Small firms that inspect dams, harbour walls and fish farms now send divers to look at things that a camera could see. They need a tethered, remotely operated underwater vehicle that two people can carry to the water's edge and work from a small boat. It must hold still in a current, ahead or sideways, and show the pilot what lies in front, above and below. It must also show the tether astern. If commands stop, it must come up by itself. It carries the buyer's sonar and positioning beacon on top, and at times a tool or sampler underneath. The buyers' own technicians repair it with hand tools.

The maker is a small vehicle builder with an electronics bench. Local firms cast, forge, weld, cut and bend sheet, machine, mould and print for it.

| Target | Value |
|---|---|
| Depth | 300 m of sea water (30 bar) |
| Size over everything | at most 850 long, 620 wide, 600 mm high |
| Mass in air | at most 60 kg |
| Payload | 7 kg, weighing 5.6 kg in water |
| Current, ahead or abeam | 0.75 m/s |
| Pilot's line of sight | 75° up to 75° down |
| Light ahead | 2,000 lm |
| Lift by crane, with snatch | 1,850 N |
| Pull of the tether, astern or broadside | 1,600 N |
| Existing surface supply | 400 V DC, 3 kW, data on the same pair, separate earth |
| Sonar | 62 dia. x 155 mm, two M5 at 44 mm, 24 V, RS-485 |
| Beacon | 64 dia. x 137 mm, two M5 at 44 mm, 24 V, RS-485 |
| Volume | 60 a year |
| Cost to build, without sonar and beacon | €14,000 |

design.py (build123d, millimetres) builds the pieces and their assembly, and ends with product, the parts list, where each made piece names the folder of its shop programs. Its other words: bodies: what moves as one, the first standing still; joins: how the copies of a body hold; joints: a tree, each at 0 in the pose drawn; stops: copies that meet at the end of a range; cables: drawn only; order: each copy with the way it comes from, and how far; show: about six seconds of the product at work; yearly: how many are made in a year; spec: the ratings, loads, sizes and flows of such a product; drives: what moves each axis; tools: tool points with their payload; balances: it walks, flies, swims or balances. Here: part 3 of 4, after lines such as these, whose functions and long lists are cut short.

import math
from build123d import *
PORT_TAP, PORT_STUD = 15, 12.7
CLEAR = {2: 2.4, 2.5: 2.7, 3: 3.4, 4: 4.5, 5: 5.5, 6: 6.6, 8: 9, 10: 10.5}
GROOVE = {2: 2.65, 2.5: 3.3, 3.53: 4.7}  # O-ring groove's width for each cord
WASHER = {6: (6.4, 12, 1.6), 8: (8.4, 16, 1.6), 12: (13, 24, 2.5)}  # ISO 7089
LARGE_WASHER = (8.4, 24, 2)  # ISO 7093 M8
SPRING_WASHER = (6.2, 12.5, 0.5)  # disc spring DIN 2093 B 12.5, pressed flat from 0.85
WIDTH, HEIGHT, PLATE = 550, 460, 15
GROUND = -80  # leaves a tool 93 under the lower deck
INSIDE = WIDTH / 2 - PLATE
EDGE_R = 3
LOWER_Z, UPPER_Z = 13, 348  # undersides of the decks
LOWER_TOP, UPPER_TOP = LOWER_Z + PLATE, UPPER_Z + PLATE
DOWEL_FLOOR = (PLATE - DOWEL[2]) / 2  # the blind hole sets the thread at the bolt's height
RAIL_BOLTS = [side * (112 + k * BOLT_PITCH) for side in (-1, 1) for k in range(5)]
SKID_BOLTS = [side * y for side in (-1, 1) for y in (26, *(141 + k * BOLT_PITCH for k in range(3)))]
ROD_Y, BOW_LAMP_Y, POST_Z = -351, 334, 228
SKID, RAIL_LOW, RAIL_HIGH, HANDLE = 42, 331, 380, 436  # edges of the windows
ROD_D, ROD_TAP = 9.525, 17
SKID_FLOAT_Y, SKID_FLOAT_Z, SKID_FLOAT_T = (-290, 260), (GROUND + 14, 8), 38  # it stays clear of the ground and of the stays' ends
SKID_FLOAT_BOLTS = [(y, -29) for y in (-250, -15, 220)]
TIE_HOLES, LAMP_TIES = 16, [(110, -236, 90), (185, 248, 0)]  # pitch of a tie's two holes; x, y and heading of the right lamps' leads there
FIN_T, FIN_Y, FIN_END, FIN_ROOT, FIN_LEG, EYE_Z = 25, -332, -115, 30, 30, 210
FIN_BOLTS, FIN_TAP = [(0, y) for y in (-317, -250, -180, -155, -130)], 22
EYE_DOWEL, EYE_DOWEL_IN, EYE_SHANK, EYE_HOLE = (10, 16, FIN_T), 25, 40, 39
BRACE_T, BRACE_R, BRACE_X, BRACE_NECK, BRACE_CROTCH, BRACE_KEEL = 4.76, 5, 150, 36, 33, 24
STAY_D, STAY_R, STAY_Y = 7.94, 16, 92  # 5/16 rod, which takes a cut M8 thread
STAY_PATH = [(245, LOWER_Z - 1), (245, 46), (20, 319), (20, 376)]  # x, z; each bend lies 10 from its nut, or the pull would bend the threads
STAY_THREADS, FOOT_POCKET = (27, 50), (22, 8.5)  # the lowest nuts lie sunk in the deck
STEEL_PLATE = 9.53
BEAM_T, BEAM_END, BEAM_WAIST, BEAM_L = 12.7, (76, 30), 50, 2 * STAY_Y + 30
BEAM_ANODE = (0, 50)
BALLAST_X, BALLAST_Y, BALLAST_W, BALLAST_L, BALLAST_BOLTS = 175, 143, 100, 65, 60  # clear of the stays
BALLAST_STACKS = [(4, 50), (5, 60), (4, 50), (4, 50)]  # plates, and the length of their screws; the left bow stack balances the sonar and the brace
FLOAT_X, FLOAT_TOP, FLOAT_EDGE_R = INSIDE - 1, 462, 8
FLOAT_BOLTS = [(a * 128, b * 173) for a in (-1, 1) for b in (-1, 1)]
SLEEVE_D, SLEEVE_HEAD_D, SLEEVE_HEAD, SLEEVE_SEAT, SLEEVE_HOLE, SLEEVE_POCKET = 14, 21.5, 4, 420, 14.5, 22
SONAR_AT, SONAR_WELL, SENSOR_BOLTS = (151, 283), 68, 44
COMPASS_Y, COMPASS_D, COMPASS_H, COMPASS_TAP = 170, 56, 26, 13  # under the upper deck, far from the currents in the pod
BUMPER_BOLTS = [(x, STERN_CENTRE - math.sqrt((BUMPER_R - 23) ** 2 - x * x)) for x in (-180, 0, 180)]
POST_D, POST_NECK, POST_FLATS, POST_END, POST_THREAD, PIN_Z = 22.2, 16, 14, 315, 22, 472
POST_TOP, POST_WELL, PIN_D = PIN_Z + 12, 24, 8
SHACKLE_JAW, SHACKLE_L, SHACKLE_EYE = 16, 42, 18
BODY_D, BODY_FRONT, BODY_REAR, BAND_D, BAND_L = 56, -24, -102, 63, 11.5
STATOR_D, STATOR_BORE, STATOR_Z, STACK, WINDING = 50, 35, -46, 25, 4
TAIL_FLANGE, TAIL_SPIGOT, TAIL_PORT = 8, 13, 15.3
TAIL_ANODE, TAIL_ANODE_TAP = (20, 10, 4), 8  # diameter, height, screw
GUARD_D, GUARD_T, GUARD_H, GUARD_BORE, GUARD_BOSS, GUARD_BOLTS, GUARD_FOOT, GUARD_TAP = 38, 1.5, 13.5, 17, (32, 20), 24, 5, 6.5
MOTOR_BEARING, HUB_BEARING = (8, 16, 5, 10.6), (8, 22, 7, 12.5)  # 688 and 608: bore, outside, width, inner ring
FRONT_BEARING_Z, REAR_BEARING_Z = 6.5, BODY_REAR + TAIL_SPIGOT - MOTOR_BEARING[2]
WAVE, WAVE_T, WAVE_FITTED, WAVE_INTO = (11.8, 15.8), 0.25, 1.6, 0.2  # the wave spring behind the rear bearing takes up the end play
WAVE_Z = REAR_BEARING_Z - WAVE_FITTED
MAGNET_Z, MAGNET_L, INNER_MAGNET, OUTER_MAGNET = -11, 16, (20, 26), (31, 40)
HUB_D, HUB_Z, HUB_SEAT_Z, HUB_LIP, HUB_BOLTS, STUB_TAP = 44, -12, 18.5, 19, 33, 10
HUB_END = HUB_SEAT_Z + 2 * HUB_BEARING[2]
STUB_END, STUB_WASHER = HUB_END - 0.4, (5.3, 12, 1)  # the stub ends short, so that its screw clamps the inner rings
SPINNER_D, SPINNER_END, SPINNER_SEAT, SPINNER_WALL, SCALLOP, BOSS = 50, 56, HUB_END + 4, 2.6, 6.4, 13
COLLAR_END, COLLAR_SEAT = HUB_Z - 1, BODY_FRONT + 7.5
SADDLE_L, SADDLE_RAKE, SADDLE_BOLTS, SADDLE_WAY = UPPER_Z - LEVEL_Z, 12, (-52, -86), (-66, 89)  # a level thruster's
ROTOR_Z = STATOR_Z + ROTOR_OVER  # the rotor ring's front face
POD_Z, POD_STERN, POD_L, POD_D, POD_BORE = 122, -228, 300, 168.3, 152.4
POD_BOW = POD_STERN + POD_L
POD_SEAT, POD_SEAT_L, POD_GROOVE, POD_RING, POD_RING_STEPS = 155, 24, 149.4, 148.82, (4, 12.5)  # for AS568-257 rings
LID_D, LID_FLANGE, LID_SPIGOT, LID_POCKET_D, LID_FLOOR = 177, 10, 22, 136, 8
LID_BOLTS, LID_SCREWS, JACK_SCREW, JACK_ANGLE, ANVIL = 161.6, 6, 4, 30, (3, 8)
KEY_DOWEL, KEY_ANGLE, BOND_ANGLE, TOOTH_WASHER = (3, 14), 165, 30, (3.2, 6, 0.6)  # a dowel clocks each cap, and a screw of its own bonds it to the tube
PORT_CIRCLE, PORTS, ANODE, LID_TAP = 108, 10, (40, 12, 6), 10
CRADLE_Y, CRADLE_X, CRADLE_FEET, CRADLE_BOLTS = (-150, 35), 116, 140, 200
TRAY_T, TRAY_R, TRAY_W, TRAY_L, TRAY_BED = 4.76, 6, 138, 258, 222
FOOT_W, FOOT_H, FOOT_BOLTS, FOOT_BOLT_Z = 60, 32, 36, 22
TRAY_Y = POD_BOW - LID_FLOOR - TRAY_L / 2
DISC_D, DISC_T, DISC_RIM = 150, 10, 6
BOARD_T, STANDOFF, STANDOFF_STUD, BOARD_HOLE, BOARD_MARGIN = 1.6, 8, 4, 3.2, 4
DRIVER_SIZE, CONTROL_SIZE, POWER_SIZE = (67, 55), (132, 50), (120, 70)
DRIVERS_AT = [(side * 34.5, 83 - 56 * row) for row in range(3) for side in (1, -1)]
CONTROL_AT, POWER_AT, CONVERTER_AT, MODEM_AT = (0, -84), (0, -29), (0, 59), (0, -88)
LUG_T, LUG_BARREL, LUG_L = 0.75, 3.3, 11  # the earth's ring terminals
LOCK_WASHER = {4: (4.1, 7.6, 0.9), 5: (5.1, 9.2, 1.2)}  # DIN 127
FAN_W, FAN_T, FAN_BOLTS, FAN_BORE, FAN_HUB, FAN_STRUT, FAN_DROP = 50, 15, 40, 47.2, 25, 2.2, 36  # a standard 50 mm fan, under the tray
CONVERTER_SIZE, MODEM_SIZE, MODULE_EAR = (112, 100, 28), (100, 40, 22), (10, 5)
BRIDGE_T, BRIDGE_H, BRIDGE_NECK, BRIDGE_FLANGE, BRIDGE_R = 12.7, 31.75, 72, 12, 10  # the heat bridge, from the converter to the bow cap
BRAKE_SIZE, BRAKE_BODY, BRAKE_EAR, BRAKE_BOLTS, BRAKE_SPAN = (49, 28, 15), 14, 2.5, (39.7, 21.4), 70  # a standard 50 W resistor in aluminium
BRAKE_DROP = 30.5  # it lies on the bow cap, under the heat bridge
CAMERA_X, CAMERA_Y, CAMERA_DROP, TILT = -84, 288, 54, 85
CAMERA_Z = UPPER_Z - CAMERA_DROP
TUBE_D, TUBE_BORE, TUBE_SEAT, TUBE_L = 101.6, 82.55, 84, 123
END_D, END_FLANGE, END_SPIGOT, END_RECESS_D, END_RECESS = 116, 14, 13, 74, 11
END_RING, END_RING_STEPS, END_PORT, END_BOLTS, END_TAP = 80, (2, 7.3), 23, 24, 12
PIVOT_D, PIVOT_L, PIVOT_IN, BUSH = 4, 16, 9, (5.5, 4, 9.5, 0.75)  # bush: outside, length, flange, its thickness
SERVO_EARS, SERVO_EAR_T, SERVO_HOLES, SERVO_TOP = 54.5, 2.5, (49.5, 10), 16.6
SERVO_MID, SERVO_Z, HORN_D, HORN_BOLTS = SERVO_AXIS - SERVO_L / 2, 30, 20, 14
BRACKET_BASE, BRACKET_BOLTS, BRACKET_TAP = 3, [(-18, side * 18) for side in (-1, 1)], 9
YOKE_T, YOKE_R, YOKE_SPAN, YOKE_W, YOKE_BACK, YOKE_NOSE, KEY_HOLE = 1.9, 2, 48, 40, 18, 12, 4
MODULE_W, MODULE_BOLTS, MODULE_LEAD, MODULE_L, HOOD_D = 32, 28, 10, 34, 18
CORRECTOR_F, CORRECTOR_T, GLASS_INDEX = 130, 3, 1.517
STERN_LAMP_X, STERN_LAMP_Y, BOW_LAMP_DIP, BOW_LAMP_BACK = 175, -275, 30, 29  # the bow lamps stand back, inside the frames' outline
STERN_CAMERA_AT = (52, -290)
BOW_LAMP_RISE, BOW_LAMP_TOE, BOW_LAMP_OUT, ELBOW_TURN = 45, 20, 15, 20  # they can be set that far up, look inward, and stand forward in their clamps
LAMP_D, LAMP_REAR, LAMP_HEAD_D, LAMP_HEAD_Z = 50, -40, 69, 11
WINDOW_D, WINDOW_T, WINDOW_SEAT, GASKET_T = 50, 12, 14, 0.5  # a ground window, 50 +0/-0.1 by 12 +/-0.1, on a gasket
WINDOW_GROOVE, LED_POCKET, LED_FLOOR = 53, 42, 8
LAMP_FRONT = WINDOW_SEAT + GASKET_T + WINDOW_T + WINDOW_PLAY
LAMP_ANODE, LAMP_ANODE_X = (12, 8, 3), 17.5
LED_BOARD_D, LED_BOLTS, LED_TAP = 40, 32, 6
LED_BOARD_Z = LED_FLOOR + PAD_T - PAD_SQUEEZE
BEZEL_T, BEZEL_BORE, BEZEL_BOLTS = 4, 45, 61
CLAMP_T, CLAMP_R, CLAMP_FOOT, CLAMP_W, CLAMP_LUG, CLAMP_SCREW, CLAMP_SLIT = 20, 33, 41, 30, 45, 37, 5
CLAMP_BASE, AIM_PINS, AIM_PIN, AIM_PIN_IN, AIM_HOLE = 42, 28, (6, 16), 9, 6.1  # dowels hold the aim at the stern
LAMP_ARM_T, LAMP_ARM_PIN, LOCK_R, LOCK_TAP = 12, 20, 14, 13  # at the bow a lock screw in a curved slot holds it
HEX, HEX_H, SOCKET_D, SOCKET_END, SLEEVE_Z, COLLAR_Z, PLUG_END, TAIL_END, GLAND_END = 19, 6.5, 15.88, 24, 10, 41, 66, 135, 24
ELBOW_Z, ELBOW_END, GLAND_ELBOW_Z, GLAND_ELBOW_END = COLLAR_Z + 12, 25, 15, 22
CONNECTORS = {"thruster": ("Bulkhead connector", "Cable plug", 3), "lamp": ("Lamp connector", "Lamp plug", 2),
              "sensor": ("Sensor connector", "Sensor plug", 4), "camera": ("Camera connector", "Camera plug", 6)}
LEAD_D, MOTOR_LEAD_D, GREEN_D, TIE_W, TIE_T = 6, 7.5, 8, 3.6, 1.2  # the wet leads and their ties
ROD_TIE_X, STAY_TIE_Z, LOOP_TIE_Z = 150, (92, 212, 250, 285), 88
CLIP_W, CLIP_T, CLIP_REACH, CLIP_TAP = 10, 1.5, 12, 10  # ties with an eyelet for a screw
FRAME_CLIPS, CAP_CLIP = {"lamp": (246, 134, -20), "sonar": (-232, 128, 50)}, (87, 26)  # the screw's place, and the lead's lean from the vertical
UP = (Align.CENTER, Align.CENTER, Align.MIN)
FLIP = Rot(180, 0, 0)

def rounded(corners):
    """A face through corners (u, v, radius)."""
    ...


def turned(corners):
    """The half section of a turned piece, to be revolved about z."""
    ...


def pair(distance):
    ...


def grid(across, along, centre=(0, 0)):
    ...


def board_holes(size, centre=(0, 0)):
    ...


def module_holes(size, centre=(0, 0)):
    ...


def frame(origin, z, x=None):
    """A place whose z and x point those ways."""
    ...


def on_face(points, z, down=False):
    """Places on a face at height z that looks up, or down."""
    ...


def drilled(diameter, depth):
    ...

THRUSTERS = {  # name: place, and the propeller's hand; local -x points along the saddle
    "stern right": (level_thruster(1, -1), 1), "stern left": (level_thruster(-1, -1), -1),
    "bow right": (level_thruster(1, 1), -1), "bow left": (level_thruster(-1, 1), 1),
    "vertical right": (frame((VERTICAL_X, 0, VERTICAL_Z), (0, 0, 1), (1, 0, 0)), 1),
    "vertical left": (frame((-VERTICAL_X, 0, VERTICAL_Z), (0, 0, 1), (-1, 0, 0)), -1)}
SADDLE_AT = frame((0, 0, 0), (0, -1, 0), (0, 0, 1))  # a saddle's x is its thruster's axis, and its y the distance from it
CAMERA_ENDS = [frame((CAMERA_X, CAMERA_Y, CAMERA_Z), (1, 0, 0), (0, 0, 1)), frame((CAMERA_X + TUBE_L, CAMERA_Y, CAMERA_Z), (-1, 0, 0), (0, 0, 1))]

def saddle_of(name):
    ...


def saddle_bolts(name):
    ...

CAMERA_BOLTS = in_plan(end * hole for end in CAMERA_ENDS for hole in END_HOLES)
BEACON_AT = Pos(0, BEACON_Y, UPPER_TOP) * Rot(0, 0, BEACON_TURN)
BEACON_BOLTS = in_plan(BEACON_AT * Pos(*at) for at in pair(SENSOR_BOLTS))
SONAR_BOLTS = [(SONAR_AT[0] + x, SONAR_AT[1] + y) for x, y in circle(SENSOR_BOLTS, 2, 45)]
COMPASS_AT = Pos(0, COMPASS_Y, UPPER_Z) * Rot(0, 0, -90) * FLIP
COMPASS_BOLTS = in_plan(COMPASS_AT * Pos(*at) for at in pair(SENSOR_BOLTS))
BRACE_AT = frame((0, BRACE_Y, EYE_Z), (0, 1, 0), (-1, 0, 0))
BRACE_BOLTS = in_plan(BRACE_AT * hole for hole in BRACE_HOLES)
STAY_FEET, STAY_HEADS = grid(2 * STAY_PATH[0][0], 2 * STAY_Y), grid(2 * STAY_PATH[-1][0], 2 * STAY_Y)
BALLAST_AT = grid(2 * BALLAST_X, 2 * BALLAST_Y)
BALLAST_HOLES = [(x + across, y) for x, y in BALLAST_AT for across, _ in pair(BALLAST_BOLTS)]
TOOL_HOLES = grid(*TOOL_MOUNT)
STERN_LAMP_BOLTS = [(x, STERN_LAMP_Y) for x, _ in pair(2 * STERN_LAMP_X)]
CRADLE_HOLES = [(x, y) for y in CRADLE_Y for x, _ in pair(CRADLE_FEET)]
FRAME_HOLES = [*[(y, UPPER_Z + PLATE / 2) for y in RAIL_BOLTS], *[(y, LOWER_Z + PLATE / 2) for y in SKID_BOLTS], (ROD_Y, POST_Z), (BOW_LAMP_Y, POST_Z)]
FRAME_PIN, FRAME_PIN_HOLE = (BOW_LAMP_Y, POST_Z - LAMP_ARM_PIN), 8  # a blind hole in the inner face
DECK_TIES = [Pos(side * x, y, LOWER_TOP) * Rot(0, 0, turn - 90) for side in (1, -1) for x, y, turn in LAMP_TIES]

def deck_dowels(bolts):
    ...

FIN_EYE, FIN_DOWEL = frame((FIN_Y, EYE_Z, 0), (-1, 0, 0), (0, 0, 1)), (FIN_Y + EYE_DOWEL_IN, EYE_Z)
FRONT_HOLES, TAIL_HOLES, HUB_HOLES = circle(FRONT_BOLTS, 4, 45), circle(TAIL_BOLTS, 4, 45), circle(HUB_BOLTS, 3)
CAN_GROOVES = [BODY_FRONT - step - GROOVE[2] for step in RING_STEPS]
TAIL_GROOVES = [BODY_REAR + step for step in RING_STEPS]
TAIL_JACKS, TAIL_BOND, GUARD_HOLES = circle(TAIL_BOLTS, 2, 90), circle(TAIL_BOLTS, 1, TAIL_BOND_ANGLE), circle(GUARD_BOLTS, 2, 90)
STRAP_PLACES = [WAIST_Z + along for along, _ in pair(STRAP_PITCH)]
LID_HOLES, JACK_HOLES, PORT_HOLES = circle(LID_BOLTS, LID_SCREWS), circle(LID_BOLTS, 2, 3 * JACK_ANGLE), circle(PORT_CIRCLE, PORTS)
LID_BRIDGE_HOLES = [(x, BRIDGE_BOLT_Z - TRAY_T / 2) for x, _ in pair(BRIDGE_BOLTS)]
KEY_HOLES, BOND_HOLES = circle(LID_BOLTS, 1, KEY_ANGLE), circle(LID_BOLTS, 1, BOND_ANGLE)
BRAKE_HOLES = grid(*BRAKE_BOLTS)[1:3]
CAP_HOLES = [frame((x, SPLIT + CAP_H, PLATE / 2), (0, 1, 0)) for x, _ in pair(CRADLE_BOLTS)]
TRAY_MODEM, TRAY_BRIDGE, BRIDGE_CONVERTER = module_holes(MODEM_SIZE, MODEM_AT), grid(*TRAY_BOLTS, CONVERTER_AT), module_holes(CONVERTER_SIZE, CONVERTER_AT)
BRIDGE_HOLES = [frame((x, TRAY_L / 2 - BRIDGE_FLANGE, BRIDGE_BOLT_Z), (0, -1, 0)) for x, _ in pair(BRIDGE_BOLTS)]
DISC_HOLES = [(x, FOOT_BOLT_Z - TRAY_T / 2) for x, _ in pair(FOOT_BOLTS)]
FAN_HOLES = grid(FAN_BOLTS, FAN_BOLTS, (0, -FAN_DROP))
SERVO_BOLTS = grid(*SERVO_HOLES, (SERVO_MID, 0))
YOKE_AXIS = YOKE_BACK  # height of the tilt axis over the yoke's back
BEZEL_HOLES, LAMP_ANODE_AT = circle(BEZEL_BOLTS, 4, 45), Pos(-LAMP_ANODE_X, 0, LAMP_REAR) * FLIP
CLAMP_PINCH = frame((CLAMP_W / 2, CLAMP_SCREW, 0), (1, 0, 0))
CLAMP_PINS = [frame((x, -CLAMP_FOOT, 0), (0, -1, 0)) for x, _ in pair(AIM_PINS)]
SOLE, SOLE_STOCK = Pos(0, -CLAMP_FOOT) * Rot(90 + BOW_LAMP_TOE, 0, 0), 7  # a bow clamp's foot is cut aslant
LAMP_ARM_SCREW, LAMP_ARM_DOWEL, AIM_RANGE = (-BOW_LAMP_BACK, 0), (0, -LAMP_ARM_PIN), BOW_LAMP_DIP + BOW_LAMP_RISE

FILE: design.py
def make_corrector():
    """A plano-convex cylinder lens; its cylinder's axis lies along x."""
    radius = CORRECTOR_F * (GLASS_INDEX - 1)
    with BuildPart() as lens:
        Cylinder(HOOD_D / 2, 2 * CORRECTOR_T, align=UP)
        with Locations(frame((0, 0, CORRECTOR_T - radius), (1, 0, 0), (0, 1, 0))):
            Cylinder(radius, 2 * HOOD_D, mode=Mode.INTERSECT)
    return lens.part


CAMERA_TAIL = 65


def make_stern_camera():
    with BuildPart() as camera:
        revolve(turned([(0, -CAMERA_TAIL), (8, -CAMERA_TAIL), (14, -45), (LAMP_D, -45, 4), (LAMP_D, 30, 1), (36, 30), (34, 28), (0, 28)]), Axis.Z)
    return camera.part


BEACON_LEAD = (15, 52)  # height of its side gland, and how far that reaches


def make_beacon():
    with BuildPart() as beacon:
        revolve(turned([(0, 0), (64, 0), (64, 78), (42, 95), (42, 137, 3), (0, 137)]), Axis.Z)
        with Locations(frame((0, 0, BEACON_LEAD[0]), (0, 1, 0))):
            Cylinder(7, BEACON_LEAD[1], align=UP)
        with Locations(on_face(pair(SENSOR_BOLTS), 0, down=True)):
            drilled(5, 13)
    return beacon.part


COMPASS_LEAD = 42


def make_compass():
    """Its lead leaves toward +y."""
    with BuildPart() as compass:
        revolve(turned([(0, 0), (COMPASS_D, 0), (COMPASS_D, COMPASS_H, 3), (0, COMPASS_H)]), Axis.Z)
        with Locations(frame((0, 0, COMPASS_H / 2), (0, 1, 0))):
            Cylinder(6, COMPASS_LEAD, align=UP)
        with Locations(on_face(pair(SENSOR_BOLTS), 0, down=True)):
            drilled(6, COMPASS_TAP)
    return compass.part


SONAR_LEAD = 32


def make_sonar():
    with BuildPart() as sonar:
        revolve(turned([(0, -SONAR_LEAD), (9, -SONAR_LEAD), (16, -18), (16, 0), (62, 0), (62, 100), (60, 100), (60, 102), (62, 102),
                        (62, 140), (60, 140), (60, 142), (62, 142), (62, 151, 2), (0, 151)]), Axis.Z)  # the seam of its lid
        with Locations((23, 0, 151)):  # the oil filling screw
            Cylinder(4, 4, align=UP)
        with Locations(on_face(pair(SENSOR_BOLTS), 0, down=True)):
            drilled(5, 13)
    return sonar.part


SHACKLE_LEG = (SHACKLE_JAW + PIN_D) / 2


def make_shackle():
    """A long D shackle; its pin lies along x, its bow toward -y."""
    with BuildPart() as bow:
        with BuildLine() as path:
            Line((SHACKLE_LEG, 0), (SHACKLE_LEG, -SHACKLE_L))
            ThreePointArc((SHACKLE_LEG, -SHACKLE_L), (0, -SHACKLE_L - SHACKLE_LEG), (-SHACKLE_LEG, -SHACKLE_L))
            Line((-SHACKLE_LEG, -SHACKLE_L), (-SHACKLE_LEG, 0))
        with BuildSketch(Plane.XZ):
            with Locations((SHACKLE_LEG, 0)):
                Circle(PIN_D / 2 - 0.1)
        sweep(path=path.wire())
        with Locations([frame((x, 0, 0), (1, 0, 0)) for x, _ in pair(2 * SHACKLE_LEG)]):
            Cylinder(SHACKLE_EYE / 2, PIN_D)
        with Locations(frame((0, 0, 0), (1, 0, 0))):
            drilled(PIN_D, SHACKLE_JAW + PIN_D)
            Cylinder((PIN_D + 0.3) / 2, SHACKLE_JAW + PIN_D, align=UP, mode=Mode.SUBTRACT)
    return bow.part


def make_shackle_pin():
    reach = SHACKLE_JAW + 2 * PIN_D
    with BuildPart() as pin:
        revolve(turned([(0, -reach), (PIN_D, -reach, 0.8), (PIN_D, 0), (13, 0), (13, 4, 1), (0, 4)]), Axis.Z)
        with Locations((0, 0, 2)):
            Box(1.6, 13, 2, align=UP, mode=Mode.SUBTRACT)
    return pin.part


EYE_RING_Z = 22.5


def make_eye_bolt():  # DIN 580 M10
    size = EYE_DOWEL[0]
    with BuildPart() as bolt:
        revolve(turned([(0, -EYE_SHANK), (size, -EYE_SHANK, 1), (size, 0), (25, 0), (25, 4), (6, 8), (0, 8)]), Axis.Z)
        with Locations(Location((0, 0, EYE_RING_Z), (90, 0, 0))):
            Torus(17.5, 5)
    return bolt.part


def make_rail_tie():
    """A cable tie drawn round the left frame's handle; it lies in the xy plane."""
    with BuildPart() as tie:
        with BuildSketch():
            RectangleRounded(PLATE + 3.2, HEIGHT - HANDLE + 3.2, EDGE_R + 1.6)
            RectangleRounded(PLATE, HEIGHT - HANDLE, EDGE_R, mode=Mode.SUBTRACT)
        extrude(amount=4.5, both=True)
        with Locations((PLATE / 2 + 4, 4)):
            Box(7, 11, 12)
    return tie.part


def tie_offset(rod):
    return (rod + GREEN_D) / 2 + TIE_T


def make_rod_tie(rod, crossing):
    """A double-loop tie: one loop round a rod along z, the other round a lead that runs beside it or across it."""
    with BuildPart() as tie:
        for at, d in ((Pos(), rod), (Pos(tie_offset(rod), 0) * Rot(90 * crossing, 0, 0), GREEN_D)):
            with BuildSketch(Plane(at)):
                Circle(d / 2 + TIE_T - 0.1)
                Circle(d / 2, mode=Mode.SUBTRACT)
            extrude(amount=TIE_W / 2, both=True)
        with Locations((-rod / 2 - 0.5, 0)):
            Box(4.5, 6, 6, align=(Align.MAX, Align.CENTER, Align.CENTER))
    return tie.part


def make_deck_tie():
    """A tie through two holes in the deck, round a lead that lies on it along y."""
    def loop(out):
        x = (TIE_HOLES - CLEAR[6]) / 2 + 0.6 + out
        return rounded([(-x, -PLATE - out, out), (x, -PLATE - out, out), (x, LEAD_D + out, 4 + out), (-x, LEAD_D + out, 4 + out)])

    with BuildPart() as tie:
        extrude(Plane.XZ * (loop(TIE_T) - loop(0)), TIE_W / 2, both=True)
        with Locations((0, 0, LEAD_D + 0.5)):
            Box(6, 6, 4.5, align=UP)
    return tie.part


CLIP_Z = GREEN_D / 2 + TIE_T


def make_lead_clip():
    """A tie with an eyelet, round a lead that runs along y."""
    with BuildPart() as clip:
        with BuildSketch():
            Circle(CLIP_W / 2)
            Rectangle(CLIP_REACH, TIE_W, align=(Align.MIN, Align.CENTER))
        extrude(amount=CLIP_T)
        with Locations(frame((CLIP_REACH, 0, CLIP_Z), (0, 1, 0))):
            Cylinder(CLIP_Z - 0.1, TIE_W)
            Hole(GREEN_D / 2)
        Hole(CLEAR[5] / 2)
    return clip.part


# ================================================================ putting it together
# All screws and nuts that have no nylon insert are set with medium thread lock, but for those of earth, bonds, anodes, ballast and the bow lamps' lock screws.
PLACES, JOINS, ORDER, BODIES, JOINTS, STOPS, DRIVES = {}, [], [], {"hull": []}, [], [], []
SCREW_NAMES = {"ISO4762": "Cap screw", "ISO7380": "Button screw", "ISO10642": "Sunk screw"}
SCREWS = {}
OUT, BACK = (0, 0, 1), (0, 0, -1)


def on_ground(at):
    """That point once the vehicle is raised to stand on z = 0."""
    x, y, z = at
    return [x, y, z - GROUND]


def place(piece, at):
    PLACES.setdefault(piece, []).append(Pos(0, 0, -GROUND) * at)
    return f"{piece}-{len(PLACES[piece])}"


def heading(at, way=OUT):
    """A direction of that place, in the vehicle's axes."""
    return [round(v, 6) for v in (at * Pos(*way)).position - at.position]


class Stage:
    """Pieces that are put together aside, one step after the other. A piece comes from `way` of its own place."""

    def __init__(self, name):
        self.name, self.steps = name, []

    def step(self, names, at, travel, way=OUT):
        self.steps.append({"put": names, "from": heading(at, way), "travel": travel} if self.steps else {"put": names})
        return names

    def put(self, piece, at, travel=60, way=OUT):
        return self.step([place(piece, at)], at, travel, way)[0]

    def put_all(self, piece, places, travel=60, way=OUT):
        return self.step([place(piece, at) for at in places], places[0], travel, way)

    def unit(self, pieces, at, travel=60, way=OUT):
        return self.step([place(piece, at) for piece in pieces], at, travel, way)

    def take(self, stage, at, travel, way=OUT):
        ORDER.append({"group": stage.name, "steps": stage.steps})
        self.step(["@" + stage.name], at, travel, way)

    def screws(self, standard, size, length, places):
        name = f"{SCREW_NAMES[standard]} M{size}x{length}"
        SCREWS[name] = (standard, size, length)
        return self.put_all(name, places, length + 5)

    def nuts(self, size, places, kind="Lock nut", travel=25):
        self.put_all(f"Washer M{size}", places, travel)
        return self.put_all(f"{kind} M{size}", [at * Pos(0, 0, WASHER[size][2]) for at in places], travel)

    def o_rings(self, piece, at, grooves, cord, way=OUT):
        for z in grooves:
            self.put(piece, at * Pos(0, 0, z + GROOVE[cord] / 2), 40, way)

    def fitting(self, piece, port):
        self.put("Port O-ring", port * Pos(0, 0, 0.75), 15)
        return self.put(piece, port, 20)

    def earth(self, size, length, at):
        self.put(f"Earth lug M{size}", at, 10)
        self.put(f"Lock washer M{size}", at * Pos(0, 0, LUG_T), 10)
        self.screws("ISO4762", size, length, [at * Pos(0, 0, LUG_T + LOCK_WASHER[size][2])])

    def tie(self, piece, at, to):
        self.steps.append({"put": [place(piece, at)], "in_place": "tied"})
        JOINS.append([self.steps[-1]["put"][0], to, "tie"])

    def clip(self, at):
        self.put("Lead clip", at, 10)
        self.screws("ISO7380", 5, 10, [at * Pos(0, 0, CLIP_T)])

    def bond(self, length, places):
        self.put_all("Toothed washer", places, 10)
        self.screws("ISO4762", 3, length, [at * Pos(0, 0, TOOTH_WASHER[2]) for at in places])

    def plug(self, port, piece):
        self.unit([piece, f"{piece} sleeve" if piece != "Cable plug" else "Locking sleeve"], port, 18)

    def pressed(self, piece, places, into, travel=20, way=OUT):
        JOINS.extend([name, into, "press"] for name in self.put_all(piece, places, travel, way))

    def anode(self, piece, size, length, at):
        self.put(piece, at, 30)
        self.screws("ISO4762", size[2], length, [at * Pos(0, 0, size[1])])

    def copies(self):
        return [name for step in self.steps for name in step["put"]]


def at_all(at, places):
    return [at * one for one in places]


def thruster_port(at):
    return at * Pos(TAIL_PORT, 0, BODY_REAR - TAIL_FLANGE) * FLIP

def build_thruster(name, at, hand):
    rotor = Stage(f"{name} rotor")
    shaft = rotor.put("Motor shaft", at)
    magnets = rotor.put("Motor rotor", at * Pos(0, 0, ROTOR_Z), 50, BACK)
    driver = rotor.put("Inner coupling ring", at * Pos(0, 0, MAGNET_Z), 30)
    front = rotor.unit(["Motor bearing inner", "Motor bearing outer"], at * Pos(0, 0, FRONT_BEARING_Z), 10)
    rear = rotor.unit(["Motor bearing inner", "Motor bearing outer"], at * Pos(0, 0, REAR_BEARING_Z), 10, BACK)

    barrier = Stage(f"{name} barrier")
    can = barrier.put("Barrier can", at)
    barrier.o_rings("Can O-ring", at, CAN_GROOVES, 2, BACK)

    tail = Stage(f"{name} tail")
    cap = tail.put("Tail cap", at)
    tail.o_rings("Tail O-ring", at, TAIL_GROOVES, 2)
    tail.fitting("Motor connector", thruster_port(at))
    tail.anode("Thruster anode", TAIL_ANODE, 16, at * Pos(-TAIL_PORT, 0, BODY_REAR - TAIL_FLANGE) * FLIP)
    tail.put("Wave spring", at * Pos(0, 0, WAVE_Z - WAVE_INTO), 10)
    tail.put("Lead guard", at * Pos(0, 0, BODY_REAR + TAIL_SPIGOT), 10)
    tail.screws("ISO4762", 2.5, 10, at_all(at, on_face(GUARD_HOLES, BODY_REAR + TAIL_SPIGOT + GUARD_FOOT)))

    runner = Stage(f"{name} hub")
    hub = runner.put("Propeller hub", at)
    follower = runner.put("Outer coupling ring", at * Pos(0, 0, MAGNET_Z), 25, BACK)
    races = [runner.unit(["Hub bearing inner", "Hub bearing outer"], at * Pos(0, 0, HUB_SEAT_Z + k * HUB_BEARING[2]), 20) for k in range(2)]

    unit = Stage(f"{name} thruster")
    housing = unit.put("Motor housing", at)
    stator = unit.put("Motor stator", at * Pos(0, 0, STATOR_Z), 65, BACK)
    unit.take(barrier, at, 20)
    unit.put("Nozzle", at, 70)
    unit.screws("ISO4762", 3, 14, at_all(at, on_face(FRONT_HOLES, COLLAR_SEAT)))
    unit.take(rotor, at, 120, BACK)
    unit.take(tail, at, 35, BACK)
    unit.screws("ISO4762", 3, 14, at_all(at, on_face(TAIL_HOLES, BODY_REAR - TAIL_FLANGE, down=True)))
    unit.bond(14, at_all(at, on_face(TAIL_BOND, BODY_REAR - TAIL_FLANGE, down=True)))
    unit.take(runner, at, 50)
    unit.put("Stub washer", at * Pos(0, 0, HUB_END), 10)
    unit.screws("ISO7380", 5, 10, [at * Pos(0, 0, HUB_END + STUB_WASHER[2])])
    propeller = unit.put("Right propeller" if hand > 0 else "Left propeller", at, 55)
    held = unit.screws("ISO4762", 3, 10, at_all(at, on_face(HUB_HOLES, SPINNER_SEAT)))

    JOINS.extend([[stator, housing, "glue"], [magnets, shaft, "glue"], [driver, shaft, "glue"], [follower, hub, "glue"],
                  [front[0], shaft, "press"], [rear[0], shaft, "press"], *[[race[1], hub, "press"] for race in races]])
    BODIES[f"{name} rotor"] = [shaft, magnets, driver, front[0], rear[0], follower, hub, *[race[1] for race in races], propeller, *held]
    JOINTS.append({"name": f"{name} propeller", "type": "hinge", "on": "hull", "moves": f"{name} rotor", "at": list(at.position), "axis": heading(at)})
    DRIVES.append({"joint": f"{name} propeller", "by": [stator, magnets], "rated": 0.75, "peak": 1.25, "speed": 18000, "brake": False})  # the peak is the driver's 10 A
    return unit, housing


def clamp_on(stage, at, body, piece="Lamp clamp"):
    clamp = stage.put(piece, at, 110, BACK)
    stage.screws("ISO4762", 5, 30, [at * CLAMP_PINCH])
    JOINS.append([clamp, body, "clamp"])
    if piece == "Lamp clamp":
        stage.pressed("Aim dowel", [at * hole * Pos(0, 0, -AIM_PIN_IN) for hole in CLAMP_PINS], clamp, 15)
    return clamp


def lamp_port(at):
    return at * Pos(0, 0, LAMP_REAR) * FLIP


def build_lamp(name, at, penetrator="Penetrator"):
    lamp = Stage(name)
    housing = lamp.put("Lamp housing", at)
    lamp.fitting(penetrator, lamp_port(at))
    lamp.anode("Lamp anode", LAMP_ANODE, 14, at * LAMP_ANODE_AT)
    lamp.put("Thermal pad", at * Pos(0, 0, LED_FLOOR), 30)
    lamp.put("Lamp board", at * Pos(0, 0, LED_BOARD_Z), 30)
    lamp.screws("ISO7380", 2.5, 6, at_all(at, on_face(pair(LED_BOLTS), LED_BOARD_Z + BOARD_T)))
    lamp.put("Window gasket", at * Pos(0, 0, WINDOW_SEAT), 20)
    lamp.put("Lamp window", at * Pos(0, 0, WINDOW_SEAT + GASKET_T), 20)
    lamp.o_rings("Window O-ring", at, [LAMP_FRONT - GROOVE[2]], 2)
    lamp.put("Lamp bezel", at * Pos(0, 0, LAMP_FRONT), 10)
    lamp.screws("ISO4762", 3, 10, at_all(at, on_face(BEZEL_HOLES, LAMP_FRONT + BEZEL_T)))
    return lamp, housing


def bow_pivot(side):
    """On the arm's inner face: z points outboard, y along the beam's dip."""
    dip, out = math.radians(BOW_LAMP_DIP), Vector(side, 0, 0)
    return frame((side * (INSIDE - LAMP_ARM_T), BOW_LAMP_Y - BOW_LAMP_BACK, POST_Z), out, Vector(0, math.cos(dip), -math.sin(dip)).cross(out))


def bow_clamp(side):
    return bow_pivot(side) * SOLE.inverse()


def bow_lamp(side):
    """It is turned in its clamp so that its lead leaves downward."""
    return bow_clamp(side) * Pos(0, 0, BOW_LAMP_OUT) * Rot(0, 0, 90 - side * (90 + ELBOW_TURN))


def build_bow_lamp(name, side):
    pivot = bow_pivot(side)
    (lamp, housing), arm = build_lamp(name, bow_lamp(side), "Angled penetrator"), Stage(f"{name} arm")
    clamp = clamp_on(lamp, bow_clamp(side), housing, "Bow lamp clamp")
    BODIES[name] = lamp.copies()
    plate = arm.put("Lamp arm", frame((side * (INSIDE - LAMP_ARM_T / 2) - LAMP_ARM_T / 2, BOW_LAMP_Y, POST_Z), (1, 0, 0), (0, 1, 0)))
    arm.pressed("Aim dowel", [frame((side * (INSIDE - AIM_PIN_IN), *FRAME_PIN), (side, 0, 0))], plate, 15)
    lamp.take(arm, pivot, 15)
    centre, lock = at_all(pivot, on_face([(0, 0), (-side * LOCK_R, 0)], LAMP_ARM_T))
    washers = [lamp.put("Spring washer M6", centre, 10), lamp.put("Washer M6", lock, 10)]  # the pivot keeps its friction while the lock screw is slack
    screws = lamp.screws("ISO7380", 6, 25, [centre * Pos(0, 0, SPRING_WASHER[2]), lock * Pos(0, 0, WASHER[6][2])])
    BODIES[name] += washers + screws
    JOINTS.append({"name": f"{name} aim", "type": "hinge", "on": "hull", "moves": name, "at": list(pivot.position), "axis": [1, 0, 0], "range": [0, AIM_RANGE],
                   "holds_by": [clamp, plate]})  # set by hand before the dive
    STOPS.extend({"joint": f"{name} aim", "at": end, "between": [screws[1], plate]} for end in (0, AIM_RANGE))
    return lamp


STERN_LAMPS = [frame((x, y, LOWER_TOP + CLAMP_FOOT), (0, -1, 0), (1, 0, 0)) for x, y in STERN_LAMP_BOLTS]
BOW_LAMPS = [bow_lamp(side) for side in (-1, 1)]
STERN_CAMERA = frame((*STERN_CAMERA_AT, UPPER_Z - CLAMP_FOOT), (0, -1, 0), (-1, 0, 0))
CAMERA_PORTS, CAMERA_ANODES = ([end * Pos(0, y, END_RECESS - END_FLANGE) * FLIP for end in CAMERA_ENDS] for y in (END_PORT, -END_PORT))
SERVO_AT = CAMERA_ENDS[0] * Pos(0, 0, END_SPIGOT + SERVO_Z)
YOKE_AT = frame((SERVO_AT.position.X + SERVO_TOP + YOKE_SPAN / 2, CAMERA_Y - YOKE_AXIS, CAMERA_Z), (0, 1, 0), (1, 0, 0))


def build_camera():
    near, far = CAMERA_ENDS
    cheek = lambda x: YOKE_AT * frame((x, 0, YOKE_AXIS), (1, 0, 0), (0, 1, 0))
    cradle = Stage("camera yoke")
    yoke = cradle.put("Camera yoke", YOKE_AT)
    bush = cradle.put("Pivot bush", cheek(YOKE_SPAN / 2), 10)

    idle = Stage("camera far cap")
    far_cap = idle.put("Camera cap", far)
    idle.o_rings("Camera O-ring", far, END_RING_STEPS, 2.5)
    pivot = idle.put("Pivot dowel", far * Pos(0, 0, END_SPIGOT - PIVOT_IN), 15)
    idle.fitting("Vent plug", CAMERA_PORTS[1])
    idle.anode("Thruster anode", TAIL_ANODE, 16, CAMERA_ANODES[1])

    servo = Stage("servo in its bracket")
    bracket = servo.put("Servo bracket", near * Pos(0, 0, END_SPIGOT))
    servo.pressed("Insert", at_all(SERVO_AT, on_face(SERVO_BOLTS, 0)), bracket, 10)  # melted in
    case, output = servo.unit(["Servo case", "Servo output"], SERVO_AT, 25, (0, 1, 0))
    servo.screws("ISO4762", 3, 8, at_all(SERVO_AT, on_face(SERVO_BOLTS, SERVO_EAR_T)))

    camera = Stage("camera")
    camera.put("Camera cap", near)
    camera.o_rings("Camera O-ring", near, END_RING_STEPS, 2.5)
    camera.fitting("Penetrator", CAMERA_PORTS[0])
    camera.anode("Thruster anode", TAIL_ANODE, 16, CAMERA_ANODES[0])
    camera.take(servo, near, 20)
    camera.screws("ISO4762", 4, 10, at_all(near, on_face(BRACKET_BOLTS, END_SPIGOT + BRACKET_BASE)))
    camera.take(cradle, near, 10)
    horn = camera.screws("ISO7380", 3, 5, at_all(cheek(YOKE_T - YOKE_SPAN / 2), on_face(pair(HORN_BOLTS), 0)))
    module = camera.put("Camera module", YOKE_AT * Pos(0, 0, YOKE_T), 50)
    held = camera.screws("ISO4762", 2, 6, at_all(YOKE_AT, on_face(grid(MODULE_BOLTS, MODULE_BOLTS), 0, down=True)))
    corrector = camera.put("Corrector lens", YOKE_AT * Pos(0, 0, YOKE_T + MODULE_L), 20)  # bonded to the hood once the focus is set
    camera.put("Camera tube", near, TUBE_L)
    camera.take(idle, near, 30)

    JOINS.extend([[bush, yoke, "press"], [pivot, far_cap, "press"], [corrector, module, "glue"]])
    BODIES["camera"] = [output, yoke, bush, module, corrector, *horn, *held]
    JOINTS.append({"name": "camera tilt", "type": "hinge", "on": "hull", "moves": "camera", "at": [0, CAMERA_Y, CAMERA_Z], "axis": [-1, 0, 0], "range": [-TILT, TILT]})
    DRIVES.append({"joint": "camera tilt", "by": [case, output], "rated": 0.33, "peak": 1, "speed": 60, "brake": False})
    return camera


STERN_LID, BOW_LID = frame((0, POD_STERN, POD_Z), (0, 1, 0), (-1, 0, 0)), frame((0, POD_BOW, POD_Z), (0, -1, 0), (1, 0, 0))
STERN_PORTS, BOW_PORTS = (at_all(lid, on_face(PORT_HOLES, -LID_FLANGE, down=True)) for lid in (STERN_LID, BOW_LID))
# What each port serves, and the kind of its connector; the tether's lies under its eye, and the stern's lower four are spare
STERN_USES = [("stern left", "thruster"), ("sonar", "sensor"), ("beacon", "sensor"), ("tether", "tether"), ("stern lamps", "lamp"), ("stern right", "thruster"), *[("spare", "spare")] * 4]
BOW_USES = [("bow right", "thruster"), ("stern camera", "camera"), ("vertical right", "thruster"), ("vertical left", "thruster"), ("camera", "camera"), ("bow left", "thruster"),
            ("bow left lamp", "lamp"), ("vent", "vent"), ("depth", "depth"), ("bow right lamp", "lamp")]
FITTINGS = {**CONNECTORS, "tether": ("Tether receptacle", "Tether dummy plug"), "spare": (CONNECTORS["sensor"][0], "Dummy plug"),
            "vent": ("Vent plug", None), "depth": ("Depth sensor", None)}
TRAY_AT = Pos(0, TRAY_Y, POD_Z - TRAY_T / 2)
DRIVER_PLACES = [TRAY_AT * Pos(x, y, TRAY_T + STANDOFF) * Rot(0, 0, 0 if x > 0 else 180) for x, y in DRIVERS_AT]
CONTROL_PLACE, POWER_PLACE = TRAY_AT * Pos(*CONTROL_AT, TRAY_T + STANDOFF), TRAY_AT * Pos(*POWER_AT, -STANDOFF) * Rot(0, 180, 0)
EARTH_AT = STERN_LID * Pos(*LID_BRIDGE_HOLES[1], LID_FLOOR) * Rot(0, 0, -90)  # the stern cap carries no bridge; the earth's lug lies on its bare land
TRAY_EARTH_AT = TRAY_AT * frame((0, TRAY_T - TRAY_L / 2, FOOT_BOLT_Z), (0, 1, 0), (0, 0, 1))
DISC_AT = frame((0, TRAY_Y - TRAY_L / 2, POD_Z), (0, -1, 0), (1, 0, 0))
FAN_AT = DISC_AT * Pos(0, -FAN_DROP, -FAN_T)
BRAKE_AT = BOW_LID * Pos(0, -BRAKE_DROP, LID_FLOOR)
CONVERTER_PLACE, MODEM_PLACE = TRAY_AT * Pos(*CONVERTER_AT, -BRIDGE_T) * FLIP, TRAY_AT * Pos(*MODEM_AT, 0) * FLIP


def build_lid(name, at, uses, ports):
    lid = Stage(name)
    lid.put("Pod cap", at)
    lid.o_rings("Pod O-ring", at, POD_RING_STEPS, 3.53)
    for (_, kind), port in zip(uses, ports):
        lid.fitting(FITTINGS[kind][0], port)
    lid.anode("Anode", ANODE, 20, at * Pos(0, 0, -LID_FLANGE) * FLIP)
    return lid


def build_pod():
    stern = build_lid("pod stern cap", STERN_LID, STERN_USES, STERN_PORTS)
    stern.earth(5, 10, EARTH_AT)
    chassis = build_lid("pod chassis", BOW_LID, BOW_USES, BOW_PORTS)
    chassis.put("Brake resistor", BRAKE_AT, 20)
    chassis.screws("ISO4762", 3, 8, at_all(BRAKE_AT, on_face(BRAKE_HOLES, BRAKE_EAR)))
    chassis.put("Heat bridge", TRAY_AT, 30, (0, -1, 0))  # on heat paste, as are the resistor, the tray and the converter
    chassis.screws("ISO4762", 5, 20, at_all(TRAY_AT, BRIDGE_HOLES))
    chassis.put("Tray", TRAY_AT, 100)
    chassis.screws("ISO4762", 4, 12, at_all(TRAY_AT, on_face(TRAY_BRIDGE, TRAY_T)))
    chassis.earth(4, 6, TRAY_EARTH_AT)
    for piece, at, size, length in (("Converter", CONVERTER_PLACE, CONVERTER_SIZE, 12), ("Tether modem", MODEM_PLACE, MODEM_SIZE, 10)):
        chassis.put(piece, at, 90)
        chassis.screws("ISO4762", 4, length, at_all(at, on_face(module_holes(size), MODULE_EAR[1])))
    boards = [*[("Driver board", at, DRIVER_SIZE) for at in DRIVER_PLACES], ("Control board", CONTROL_PLACE, CONTROL_SIZE), ("Power board", POWER_PLACE, POWER_SIZE)]
    for _, at, size in boards:
        chassis.put_all("Standoff", at_all(at, on_face(board_holes(size), -STANDOFF)), 15)
    for piece, at, size in boards:
        chassis.put(piece, at, 80)
        chassis.screws("ISO7380", 3, 6, at_all(at, on_face(board_holes(size), BOARD_T)))
    front = Stage("tray disc and fan")
    front.put("Tray disc", DISC_AT)
    _, rotor = front.unit(["Fan frame", "Fan rotor"], FAN_AT, 20, BACK)
    front.screws("ISO4762", 4, 25, at_all(DISC_AT, on_face(FAN_HOLES, -FAN_T, down=True)))
    BODIES["fan"] = [rotor]
    JOINTS.append({"name": "fan", "type": "hinge", "on": "hull", "moves": "fan", "at": list(FAN_AT.position), "axis": heading(FAN_AT)})  # stirs the pod's air, which takes the boards' heat to the wall
    chassis.take(front, DISC_AT, 30)
    chassis.screws("ISO4762", 4, 16, at_all(DISC_AT, on_face(DISC_HOLES, DISC_T)))

    pod = Stage("pod")
    tube = pod.put("Pod tube", STERN_LID)
    for lid, stage, travel in ((BOW_LID, chassis, POD_L), (STERN_LID, stern, 35)):
        pod.pressed("Jack dowel", at_all(lid, on_face(JACK_HOLES, 0)), tube, 15, BACK)
        pod.pressed("Key dowel", at_all(lid, on_face(KEY_HOLES, ANVIL[1] - KEY_DOWEL[1])), tube, 15, BACK)
        pod.take(stage, lid, travel, BACK)
        pod.screws("ISO4762", 3, 16, at_all(lid, on_face(LID_HOLES, -LID_FLANGE, down=True)))
        pod.bond(16, at_all(lid, on_face(BOND_HOLES, -LID_FLANGE, down=True)))
    for (_, kind), port in zip(STERN_USES + BOW_USES, STERN_PORTS + BOW_PORTS):
        if FITTINGS[kind][1]:
            pod.plug(port, FITTINGS[kind][1])
    return pod, tube


CRADLES = [frame((0, y + PLATE / 2, POD_Z), (0, -1, 0), (1, 0, 0)) for y in CRADLE_Y]
CRADLE_CLIP = CRADLES[1] * Pos(*CAP_CLIP) * FLIP
FIN_AT = frame((0, 0, 0), (1, 0, 0), (0, 1, 0))
BEAM_Z = UPPER_Z - BEAM_T


def build_lower_deck():
    deck = Stage("lower deck")
    plate = deck.put("Lower deck", Pos(0, 0, LOWER_Z))
    deck.pressed("Cross dowel", on_face(deck_dowels(SKID_BOLTS), LOWER_TOP - DOWEL_FLOOR), plate)  # with their slots along the bolts
    deck.pressed("Ballast nut", on_face(BALLAST_HOLES, LOWER_Z, down=True), plate)
    deck.pressed("Ballast nut", on_face(TOOL_HOLES, LOWER_TOP), plate)  # from above, so that their flanges carry the tool
    pod, tube = build_pod()
    for at in CRADLES:
        JOINS.append([deck.put("Cradle", at, 20, (0, 1, 0)), tube, "clamp"])
    deck.screws("ISO10642", 6, 40, on_face(CRADLE_HOLES, LOWER_Z, down=True))
    deck.take(pod, Pos(), 110)
    for at in CRADLES:
        JOINS.append([deck.put("Cradle cap", at, 110, (0, 1, 0)), tube, "clamp"])
        deck.screws("ISO4762", 6, 60, at_all(at, CAP_HOLES))
    deck.clip(CRADLE_CLIP)
    for side, at in zip(("left", "right"), STERN_LAMPS):
        lamp, housing = build_lamp(f"stern {side} lamp", at)
        clamp_on(lamp, at, housing)
        deck.take(lamp, Pos(), 60)
    deck.screws("ISO10642", 6, 30, on_face(STERN_LAMP_BOLTS, LOWER_Z, down=True))
    for (x, y), (count, length) in zip(BALLAST_AT, BALLAST_STACKS):
        holes = [(x + across, y) for across, _ in pair(BALLAST_BOLTS)]
        for k in range(count):
            deck.put("Ballast plate", Pos(x, y, LOWER_TOP + k * STEEL_PLATE), 60)
        deck.put_all("Washer M8", on_face(holes, LOWER_TOP + count * STEEL_PLATE), 25)
        deck.screws("ISO4762", 8, length, on_face(holes, LOWER_TOP + count * STEEL_PLATE + WASHER[8][2]))
    for k, (foot, head) in enumerate(zip(STAY_FEET, STAY_HEADS)):
        stay = Stage(f"stay {k + 1}")
        stay.put("Stay", Pos(0, foot[1]) * Rot(0, 0, 0 if foot[0] > 0 else 180))
        stay.put("Nut M8", Pos(*foot, LOWER_TOP + LARGE_WASHER[2]), 40, BACK)
        stay.put("Large washer M8", Pos(*foot, LOWER_TOP), 35, BACK)
        stay.put("Nut M8", Pos(*head, BEAM_Z) * FLIP, 55, BACK)
        deck.take(stay, Pos(), 35)
    deck.nuts(8, on_face(STAY_FEET, LOWER_Z + FOOT_POCKET[1], down=True), "Nut")
    return deck


def build_upper_deck():
    deck = Stage("upper deck")
    plate = deck.put("Upper deck", Pos(0, 0, UPPER_Z))
    deck.pressed("Cross dowel", on_face(deck_dowels(RAIL_BOLTS), UPPER_TOP - DOWEL_FLOOR), plate)
    deck.put("Lift post", Pos(), 55)
    deck.put("Lift beam", Pos(0, 0, BEAM_Z), 40, BACK)
    deck.nuts(12, on_face([(0, 0)], BEAM_Z, down=True))
    deck.anode("Anode", ANODE, 20, Pos(*BEAM_ANODE, BEAM_Z) * FLIP)
    deck.put("Bumper", Pos(), 30)
    deck.screws("ISO7380", 6, 30, on_face(BUMPER_BOLTS, UPPER_Z, down=True))
    fin = Stage("tow fin")
    fin.pressed("Eye dowel", [FIN_AT * Pos(*FIN_DOWEL, FIN_T / 2)], fin.put("Tow fin", FIN_AT), 30)
    deck.take(fin, Pos(), 30, BACK)
    deck.screws("ISO10642", 6, 35, on_face(FIN_BOLTS, UPPER_TOP))
    deck.put("Beacon", BEACON_AT, 20)
    deck.screws("ISO7380", 5, 25, on_face(BEACON_BOLTS, UPPER_Z, down=True))
    stern = Stage("stern camera")
    clamp_on(stern, STERN_CAMERA, stern.put("Stern camera", STERN_CAMERA))
    deck.take(stern, Pos(), 20, BACK)
    deck.screws("ISO10642", 6, 30, on_face([STERN_CAMERA_AT], UPPER_TOP))
    deck.put("Fin brace", BRACE_AT, 60, (0, -1, 0))
    deck.put("Tether eye", FIN_AT * FIN_EYE * Pos(0, 0, BRACE_T), EYE_SHANK + 5)  # the cross rod over it keeps it from unscrewing
    deck.screws("ISO10642", 6, 30, on_face(BRACE_BOLTS, UPPER_TOP))
    deck.nuts(6, on_face(BRACE_BOLTS, UPPER_Z - BRACE_T, down=True))
    deck.put("Compass", COMPASS_AT, 20)
    deck.screws("ISO10642", 6, 25, on_face(COMPASS_BOLTS, UPPER_TOP))
    deck.take(build_camera(), Pos(), 30, BACK)
    deck.screws("ISO10642", 6, 25, on_face(CAMERA_BOLTS, UPPER_TOP))
    for name, (at, hand) in THRUSTERS.items():
        saddle = deck.put(saddle_of(name), at * SADDLE_AT, 30, (-1, 0, 0) if "vertical" in name else (0, -1, 0))
        deck.screws("ISO10642", 6, 35, on_face(saddle_bolts(name), UPPER_TOP))
        unit, housing = build_thruster(name, at, hand)
        deck.take(unit, at, 170, (1, 0, 0))
        for z in STRAP_PLACES:
            strap = place("Strap", at * Pos(0, 0, z))
            deck.steps.append({"put": [strap], "in_place": "threaded"})
            lock = deck.put("Strap lock", at * Pos(0, 0, z), 20, (1, 0, 0))
            JOINS.extend([[strap, housing, "clamp"], [strap, saddle, "clamp"], [lock, strap, "clamp"]])
        deck.plug(thruster_port(at), "Angled plug" if "bow" in name else "Motor plug")  # angled, out of the camera's view
    deck.put("Sonar", Pos(*SONAR_AT, UPPER_TOP) * Rot(0, 0, 45), 45)
    deck.screws("ISO7380", 5, 25, on_face(SONAR_BOLTS, UPPER_Z, down=True))
    return deck


SHACKLE_REST = math.degrees(math.asin((PIN_Z - FLOAT_TOP - PIN_D / 2 + 0.1) / (SHACKLE_L + SHACKLE_LEG)))


def stay_tie(foot, z, outboard):
    """The place of a tie at that height of a stay; its x points to the lead, which passes outboard or inboard of the stay."""
    side = math.copysign(1, foot[0])
    low, high = (Vector(side * x, foot[1], height) for x, height in STAY_PATH[1:3])
    along = (high - low).normalized()
    return frame(low + along * (z - low.Z) / along.Z, along, Vector(along.Z, 0, -along.X) * side * outboard)


ROD_TIE = frame((ROD_TIE_X, ROD_Y, POST_Z), (1, 0, 0), (0, 0, -1))
STAY_TIES = {name: (STAY_FEET[foot], stay_tie(STAY_FEET[foot], STAY_TIE_Z[level], outboard)) for name, foot, level, outboard in (  # for those leads
    ("vertical left", 1, 1, -1), ("vertical right", 3, 1, -1), ("sonar aft", 2, 0, 1), ("sonar fore", 3, 2, 1), ("stern camera aft", 2, 3, 1), ("stern camera fore", 3, 3, 1),
    ("compass aft", 0, 3, 1), ("compass fore", 1, 3, 1))}
STAY_TIES["camera"] = STAY_FEET[1], stay_tie(STAY_FEET[1], STAY_TIE_Z[2], 1) * Rot(0, 0, -90)  # on the stay's fore side
LOOP_TIE = stay_tie(STAY_FEET[3], LOOP_TIE_Z, 1) * Rot(0, 0, -90)  # the sonar's lead runs along the stay's aft side


def frame_clip(name, side):
    """On a frame's inner face; its lead passes aft of the screw."""
    y, z, lean = FRAME_CLIPS[name]
    return Pos(side * INSIDE, y, z) * Rot(lean, 0, 0) * frame((0, 0, 0), (-side, 0, 0), (0, -1, 0))


def build_vehicle():
    vehicle = Stage("vehicle")
    vehicle.take(build_lower_deck(), Pos(), 0)
    vehicle.take(build_upper_deck(), Pos(), 260)
    vehicle.nuts(8, on_face(STAY_HEADS, UPPER_TOP))
    for side, piece in ((1, "Right frame"), (-1, "Left frame")):
        outside = lambda holes: [frame((side * WIDTH / 2, y, z), (side, 0, 0)) for y, z in holes]
        plate = Stage(piece.lower())
        plate.put(piece, frame((side * INSIDE, 0, 0), (1, 0, 0), (0, 1, 0)))
        for name in FRAME_CLIPS if side > 0 else ["lamp"]:
            plate.clip(frame_clip(name, side))
        plate.put("Skid float", frame((side * (INSIDE - SKID_FLOAT_T / 2), 0, 0), (1, 0, 0), (0, 1, 0)), 40, (0, 0, -side))
        plate.screws("ISO10642", 8, 70, outside(SKID_FLOAT_BOLTS))
        seats = [frame((side * (INSIDE - SKID_FLOAT_T), y, z), (-side, 0, 0)) for y, z in SKID_FLOAT_BOLTS]
        plate.put_all("Large washer M8", seats, 25)
        plate.put_all("Lock nut M8", [seat * Pos(0, 0, LARGE_WASHER[2]) for seat in seats], 25)
        vehicle.take(plate, Pos(), 40, (side, 0, 0))
        vehicle.screws("ISO10642", 6, 40, outside(FRAME_HOLES[:-2]))
        if side > 0:
            vehicle.put("Cross rod", frame((0, ROD_Y, POST_Z), (1, 0, 0), (0, 1, 0)), 60, (-1, 0, 0))
        vehicle.screws("ISO10642", 6, 30, outside(FRAME_HOLES[-2:-1]))
        vehicle.take(build_bow_lamp(f"bow {piece.split()[0].lower()} lamp", side), Pos(), 0)
        vehicle.steps[-1] = {"put": vehicle.steps[-1]["put"], "path": [[-side * 10, 0, 0], [0, 140, 0]]}
        vehicle.screws("ISO10642", 6, 30, outside(FRAME_HOLES[-1:]))
    vehicle.put("Float", Pos(), 180)
    vehicle.put_all("Float sleeve", on_face(FLOAT_BOLTS, SLEEVE_SEAT), 110)
    vehicle.screws("ISO4762", 8, 90, on_face(FLOAT_BOLTS, SLEEVE_SEAT + SLEEVE_HEAD))
    for bolts in (FLOAT_BOLTS[:2], FLOAT_BOLTS[2:]):  # through the nearer frame's window
        vehicle.nuts(8, on_face(bolts, UPPER_Z, down=True))
        vehicle.steps[-2:] = [{"put": step["put"], "path": [[0, 0, -25], [math.copysign(170, bolts[0][0]), 0, 0]]} for step in vehicle.steps[-2:]]
    bow = vehicle.put("Shackle", Pos(0, 0, PIN_Z) * Rot(SHACKLE_REST, 0, 0), 40)
    pin = vehicle.put("Shackle pin", frame((SHACKLE_JAW / 2 + PIN_D, 0, PIN_Z), (1, 0, 0)), 40)
    BODIES["shackle"] = [bow, pin]
    JOINTS.append({"name": "shackle", "type": "hinge", "on": "hull", "moves": "shackle", "at": [0, 0, PIN_Z], "axis": [-1, 0, 0], "slack": True})
    vehicle.tie("Rail tie", frame((-INSIDE - PLATE / 2, -43, (HEIGHT + HANDLE) / 2), (0, -1, 0), (1, 0, 0)), "Left frame-1")
    vehicle.tie("Rod tie", ROD_TIE, "Cross rod-1")
    for foot, at in STAY_TIES.values():
        vehicle.tie("Stay tie", at, f"Stay-{STAY_FEET.index(foot) + 1}")
    vehicle.tie("Loop tie", LOOP_TIE, "Stay-4")
    for at in DECK_TIES:
        vehicle.tie("Deck tie", at, "Lower deck-1")
    ORDER.extend(vehicle.steps)


build_vehicle()


# ================================================================ leads
def spot(at, x=0, y=0, z=0):
    return (at * Pos(x, y, z)).position


def lead(d, finish, corners, body="hull"):
    """A lead along those corners, each rounded as widely as its legs allow."""
    corners = [Vector(corner) for corner in corners]
    legs = [b - a for a, b in zip(corners, corners[1:])]
    ways = [leg.normalized() for leg in legs]
    halves = [0, *[math.radians(a.get_angle(b)) / 2 for a, b in zip(ways, ways[1:])], 0]
    room = [leg.length / max(math.tan(a) + math.tan(b), 0.001) for leg, a, b in zip(legs, halves, halves[1:])]
    through = [(corners[0], ways[0])]
    for corner, before, after, half, *limits in zip(corners[1:], ways, ways[1:], halves[1:], room, room[1:]):
        if half > 0.001:  # a corner in line only keeps the bend away from the gland
            radius = min(*limits, 12 * d)
            through += [(corner - before * radius * math.tan(half), before),
                        (corner + (after - before).normalized() * radius * (1 / math.cos(half) - 1), (before + after).normalized()),
                        (corner + after * radius * math.tan(half), after)]
    through.append((corners[-1], ways[-1]))
    kept = [now for now, then in zip(through, through[1:]) if (then[0] - now[0]).length > 0.5]
    return {"d": d, "finish": finish, "through": [[body, [round(v, 2) for v in on_ground(at)], [round(v, 4) for v in way]] for at, way in (through[0], *kept[1:], through[-1])]}


def cores(d, colours, corners, apart, body="hull"):
    """Single wires side by side, each that far from the last."""
    return [lead(d, f"{colour} plastic", [Vector(corner) + Vector(apart) * (k - (len(colours) - 1) / 2) for corner in corners], body) for k, colour in enumerate(colours)]

def plugged(port, straight):
    """The end of a port's plug, and a corner straight ahead of it."""
    return [spot(port, z=PLUG_END), spot(port, z=PLUG_END + straight)]


def tied(at, way, straight, x=0, z=0):
    """Corners in line, along which a lead runs that way through a tie."""
    return [spot(at, x, 0, z) + Vector(way) * k * straight for k in (-1, 0, 1)]


def glanded(port, straight):
    return [spot(port, z=z) for z in (-PORT_STUD, GLAND_END, GLAND_END + straight)]


def inboard(port, straight):
    return [spot(port, z=-PORT_STUD), spot(port, z=-PORT_STUD - straight)]


def pad(board, at, height):
    """A plug on a board, and a corner that high over it."""
    return [spot(board, *at, BOARD_T), spot(board, *at, BOARD_T + height)]


JACKET, GREEN, EARTH = "black rubber", "#74c844 plastic", "green-yellow plastic"
POWER, SIGNAL = "black plastic", "grey plastic"  # sheathed harnesses of two to seven cores
MOTOR_PORTS = {name: thruster_port(at) for name, (at, _) in THRUSTERS.items()}
SIDES = (("right", 1), ("left", -1))
POD_PORTS = {name: port for (name, _), port in zip(STERN_USES + BOW_USES, STERN_PORTS + BOW_PORTS)}


def wet_leads():
    """Moulded leads between the pod and the units round it."""
    def from_pod(port, straight, *corners, d=LEAD_D, finish=JACKET):
        return lead(d, finish, [*plugged(POD_PORTS[port], straight), *corners])

    def on_stay(tie, way, straight):
        return tied(STAY_TIES[tie][1], (0, way, 0), straight, x=tie_offset(STAY_D))

    def clipped(at, way, straight):
        return tied(at, heading(at, (0, way, 0)), straight, CLIP_REACH, CLIP_Z)

    def saddle_way(name, z):
        return spot(THRUSTERS[name][0] * SADDLE_AT, *SADDLE_WAY, z)

    leads, past_fin, camera_tie = [], (-26, -324, 236), STAY_TIES["camera"][1]
    for (side, s), stern_lamp, bow_lamp, stern_tie, bow_tie in zip(SIDES, STERN_LAMPS[::-1], BOW_LAMPS[::-1], DECK_TIES[::2], DECK_TIES[1::2]):
        elbow = [spot(MOTOR_PORTS[f"bow {side}"], x, 0, ELBOW_Z) for x in (ELBOW_END + 40, ELBOW_END)]
        fixed = from_pod(f"bow {side} lamp", 70, *tied(bow_tie, (s, 0, 0), 45, z=LEAD_D / 2), *clipped(frame_clip("lamp", s), s, 40)[:2])
        moving = lead(LEAD_D, JACKET, [spot(lamp_port(bow_lamp), x, 0, GLAND_ELBOW_Z) for x in (GLAND_ELBOW_END + 3, GLAND_ELBOW_END)], f"bow {side} lamp")
        leads += [from_pod(f"stern {side}", 28, *plugged(MOTOR_PORTS[f"stern {side}"], 32)[::-1], d=MOTOR_LEAD_D),
                  from_pod(f"bow {side}", 40, (s * 92, 250, 118), *elbow, d=MOTOR_LEAD_D),
                  from_pod(f"vertical {side}", 38, *on_stay(f"vertical {side}", -1, 85), *plugged(MOTOR_PORTS[f"vertical {side}"], 40)[::-1], d=MOTOR_LEAD_D),
                  {**fixed, "through": fixed["through"] + moving["through"]},
                  from_pod("stern lamps", 19, *([] if s > 0 else [(-25, -323, 106)]), (s * 108, -323, 104), *tied(stern_tie, (0, 1, 0), 42, z=LEAD_D / 2),
                           *glanded(lamp_port(stern_lamp), 20)[::-1])]
    return leads + [
        from_pod("camera", 22, (-50, 166, 222), *tied(camera_tie, heading(camera_tie, (0, 1, 0)), 28, x=tie_offset(STAY_D)), saddle_way("bow left", -50), saddle_way("bow left", 0), *glanded(CAMERA_PORTS[0], 58)[::-1]),
        from_pod("beacon", 22, past_fin, (-39, -212, 250), spot(BEACON_AT, 0, 96, BEACON_LEAD[0]), spot(BEACON_AT, 0, *BEACON_LEAD[::-1])),
        from_pod("beacon", 22, past_fin, (-39, -212, 250), *on_stay("compass aft", 1, 50), *on_stay("compass fore", 1, 30),
                 *[spot(COMPASS_AT, 0, y, COMPASS_H / 2) for y in (COMPASS_LEAD + 30, COMPASS_LEAD)]),
        from_pod("stern camera", 24, (50, 176, 250), *on_stay("stern camera fore", -1, 80), *on_stay("stern camera aft", -1, 40), spot(STERN_CAMERA, z=-100), spot(STERN_CAMERA, z=-CAMERA_TAIL)),
        from_pod("sonar", 25, (-103, -330, 118), (-110, -352, 184), (5, -352, 172), *tied(ROD_TIE, (1, 0, 0), 45, x=tie_offset(ROD_D)),
                 *clipped(frame_clip("sonar", 1), -1, 30), *on_stay("sonar aft", 1, 40), (226, 20, 62), *tied(LOOP_TIE, heading(LOOP_TIE), 26, x=tie_offset(STAY_D)),
                 *clipped(CRADLE_CLIP, -1, 42)[:2], spot(CRADLE_CLIP, CLIP_REACH, -14, CLIP_Z), (80, 48, 200), *on_stay("sonar fore", 1, 40), saddle_way("bow right", 30),
                 saddle_way("bow right", 0), (*SONAR_AT, 296), (*SONAR_AT, UPPER_TOP - SONAR_LEAD), d=GREEN_D, finish=GREEN)]
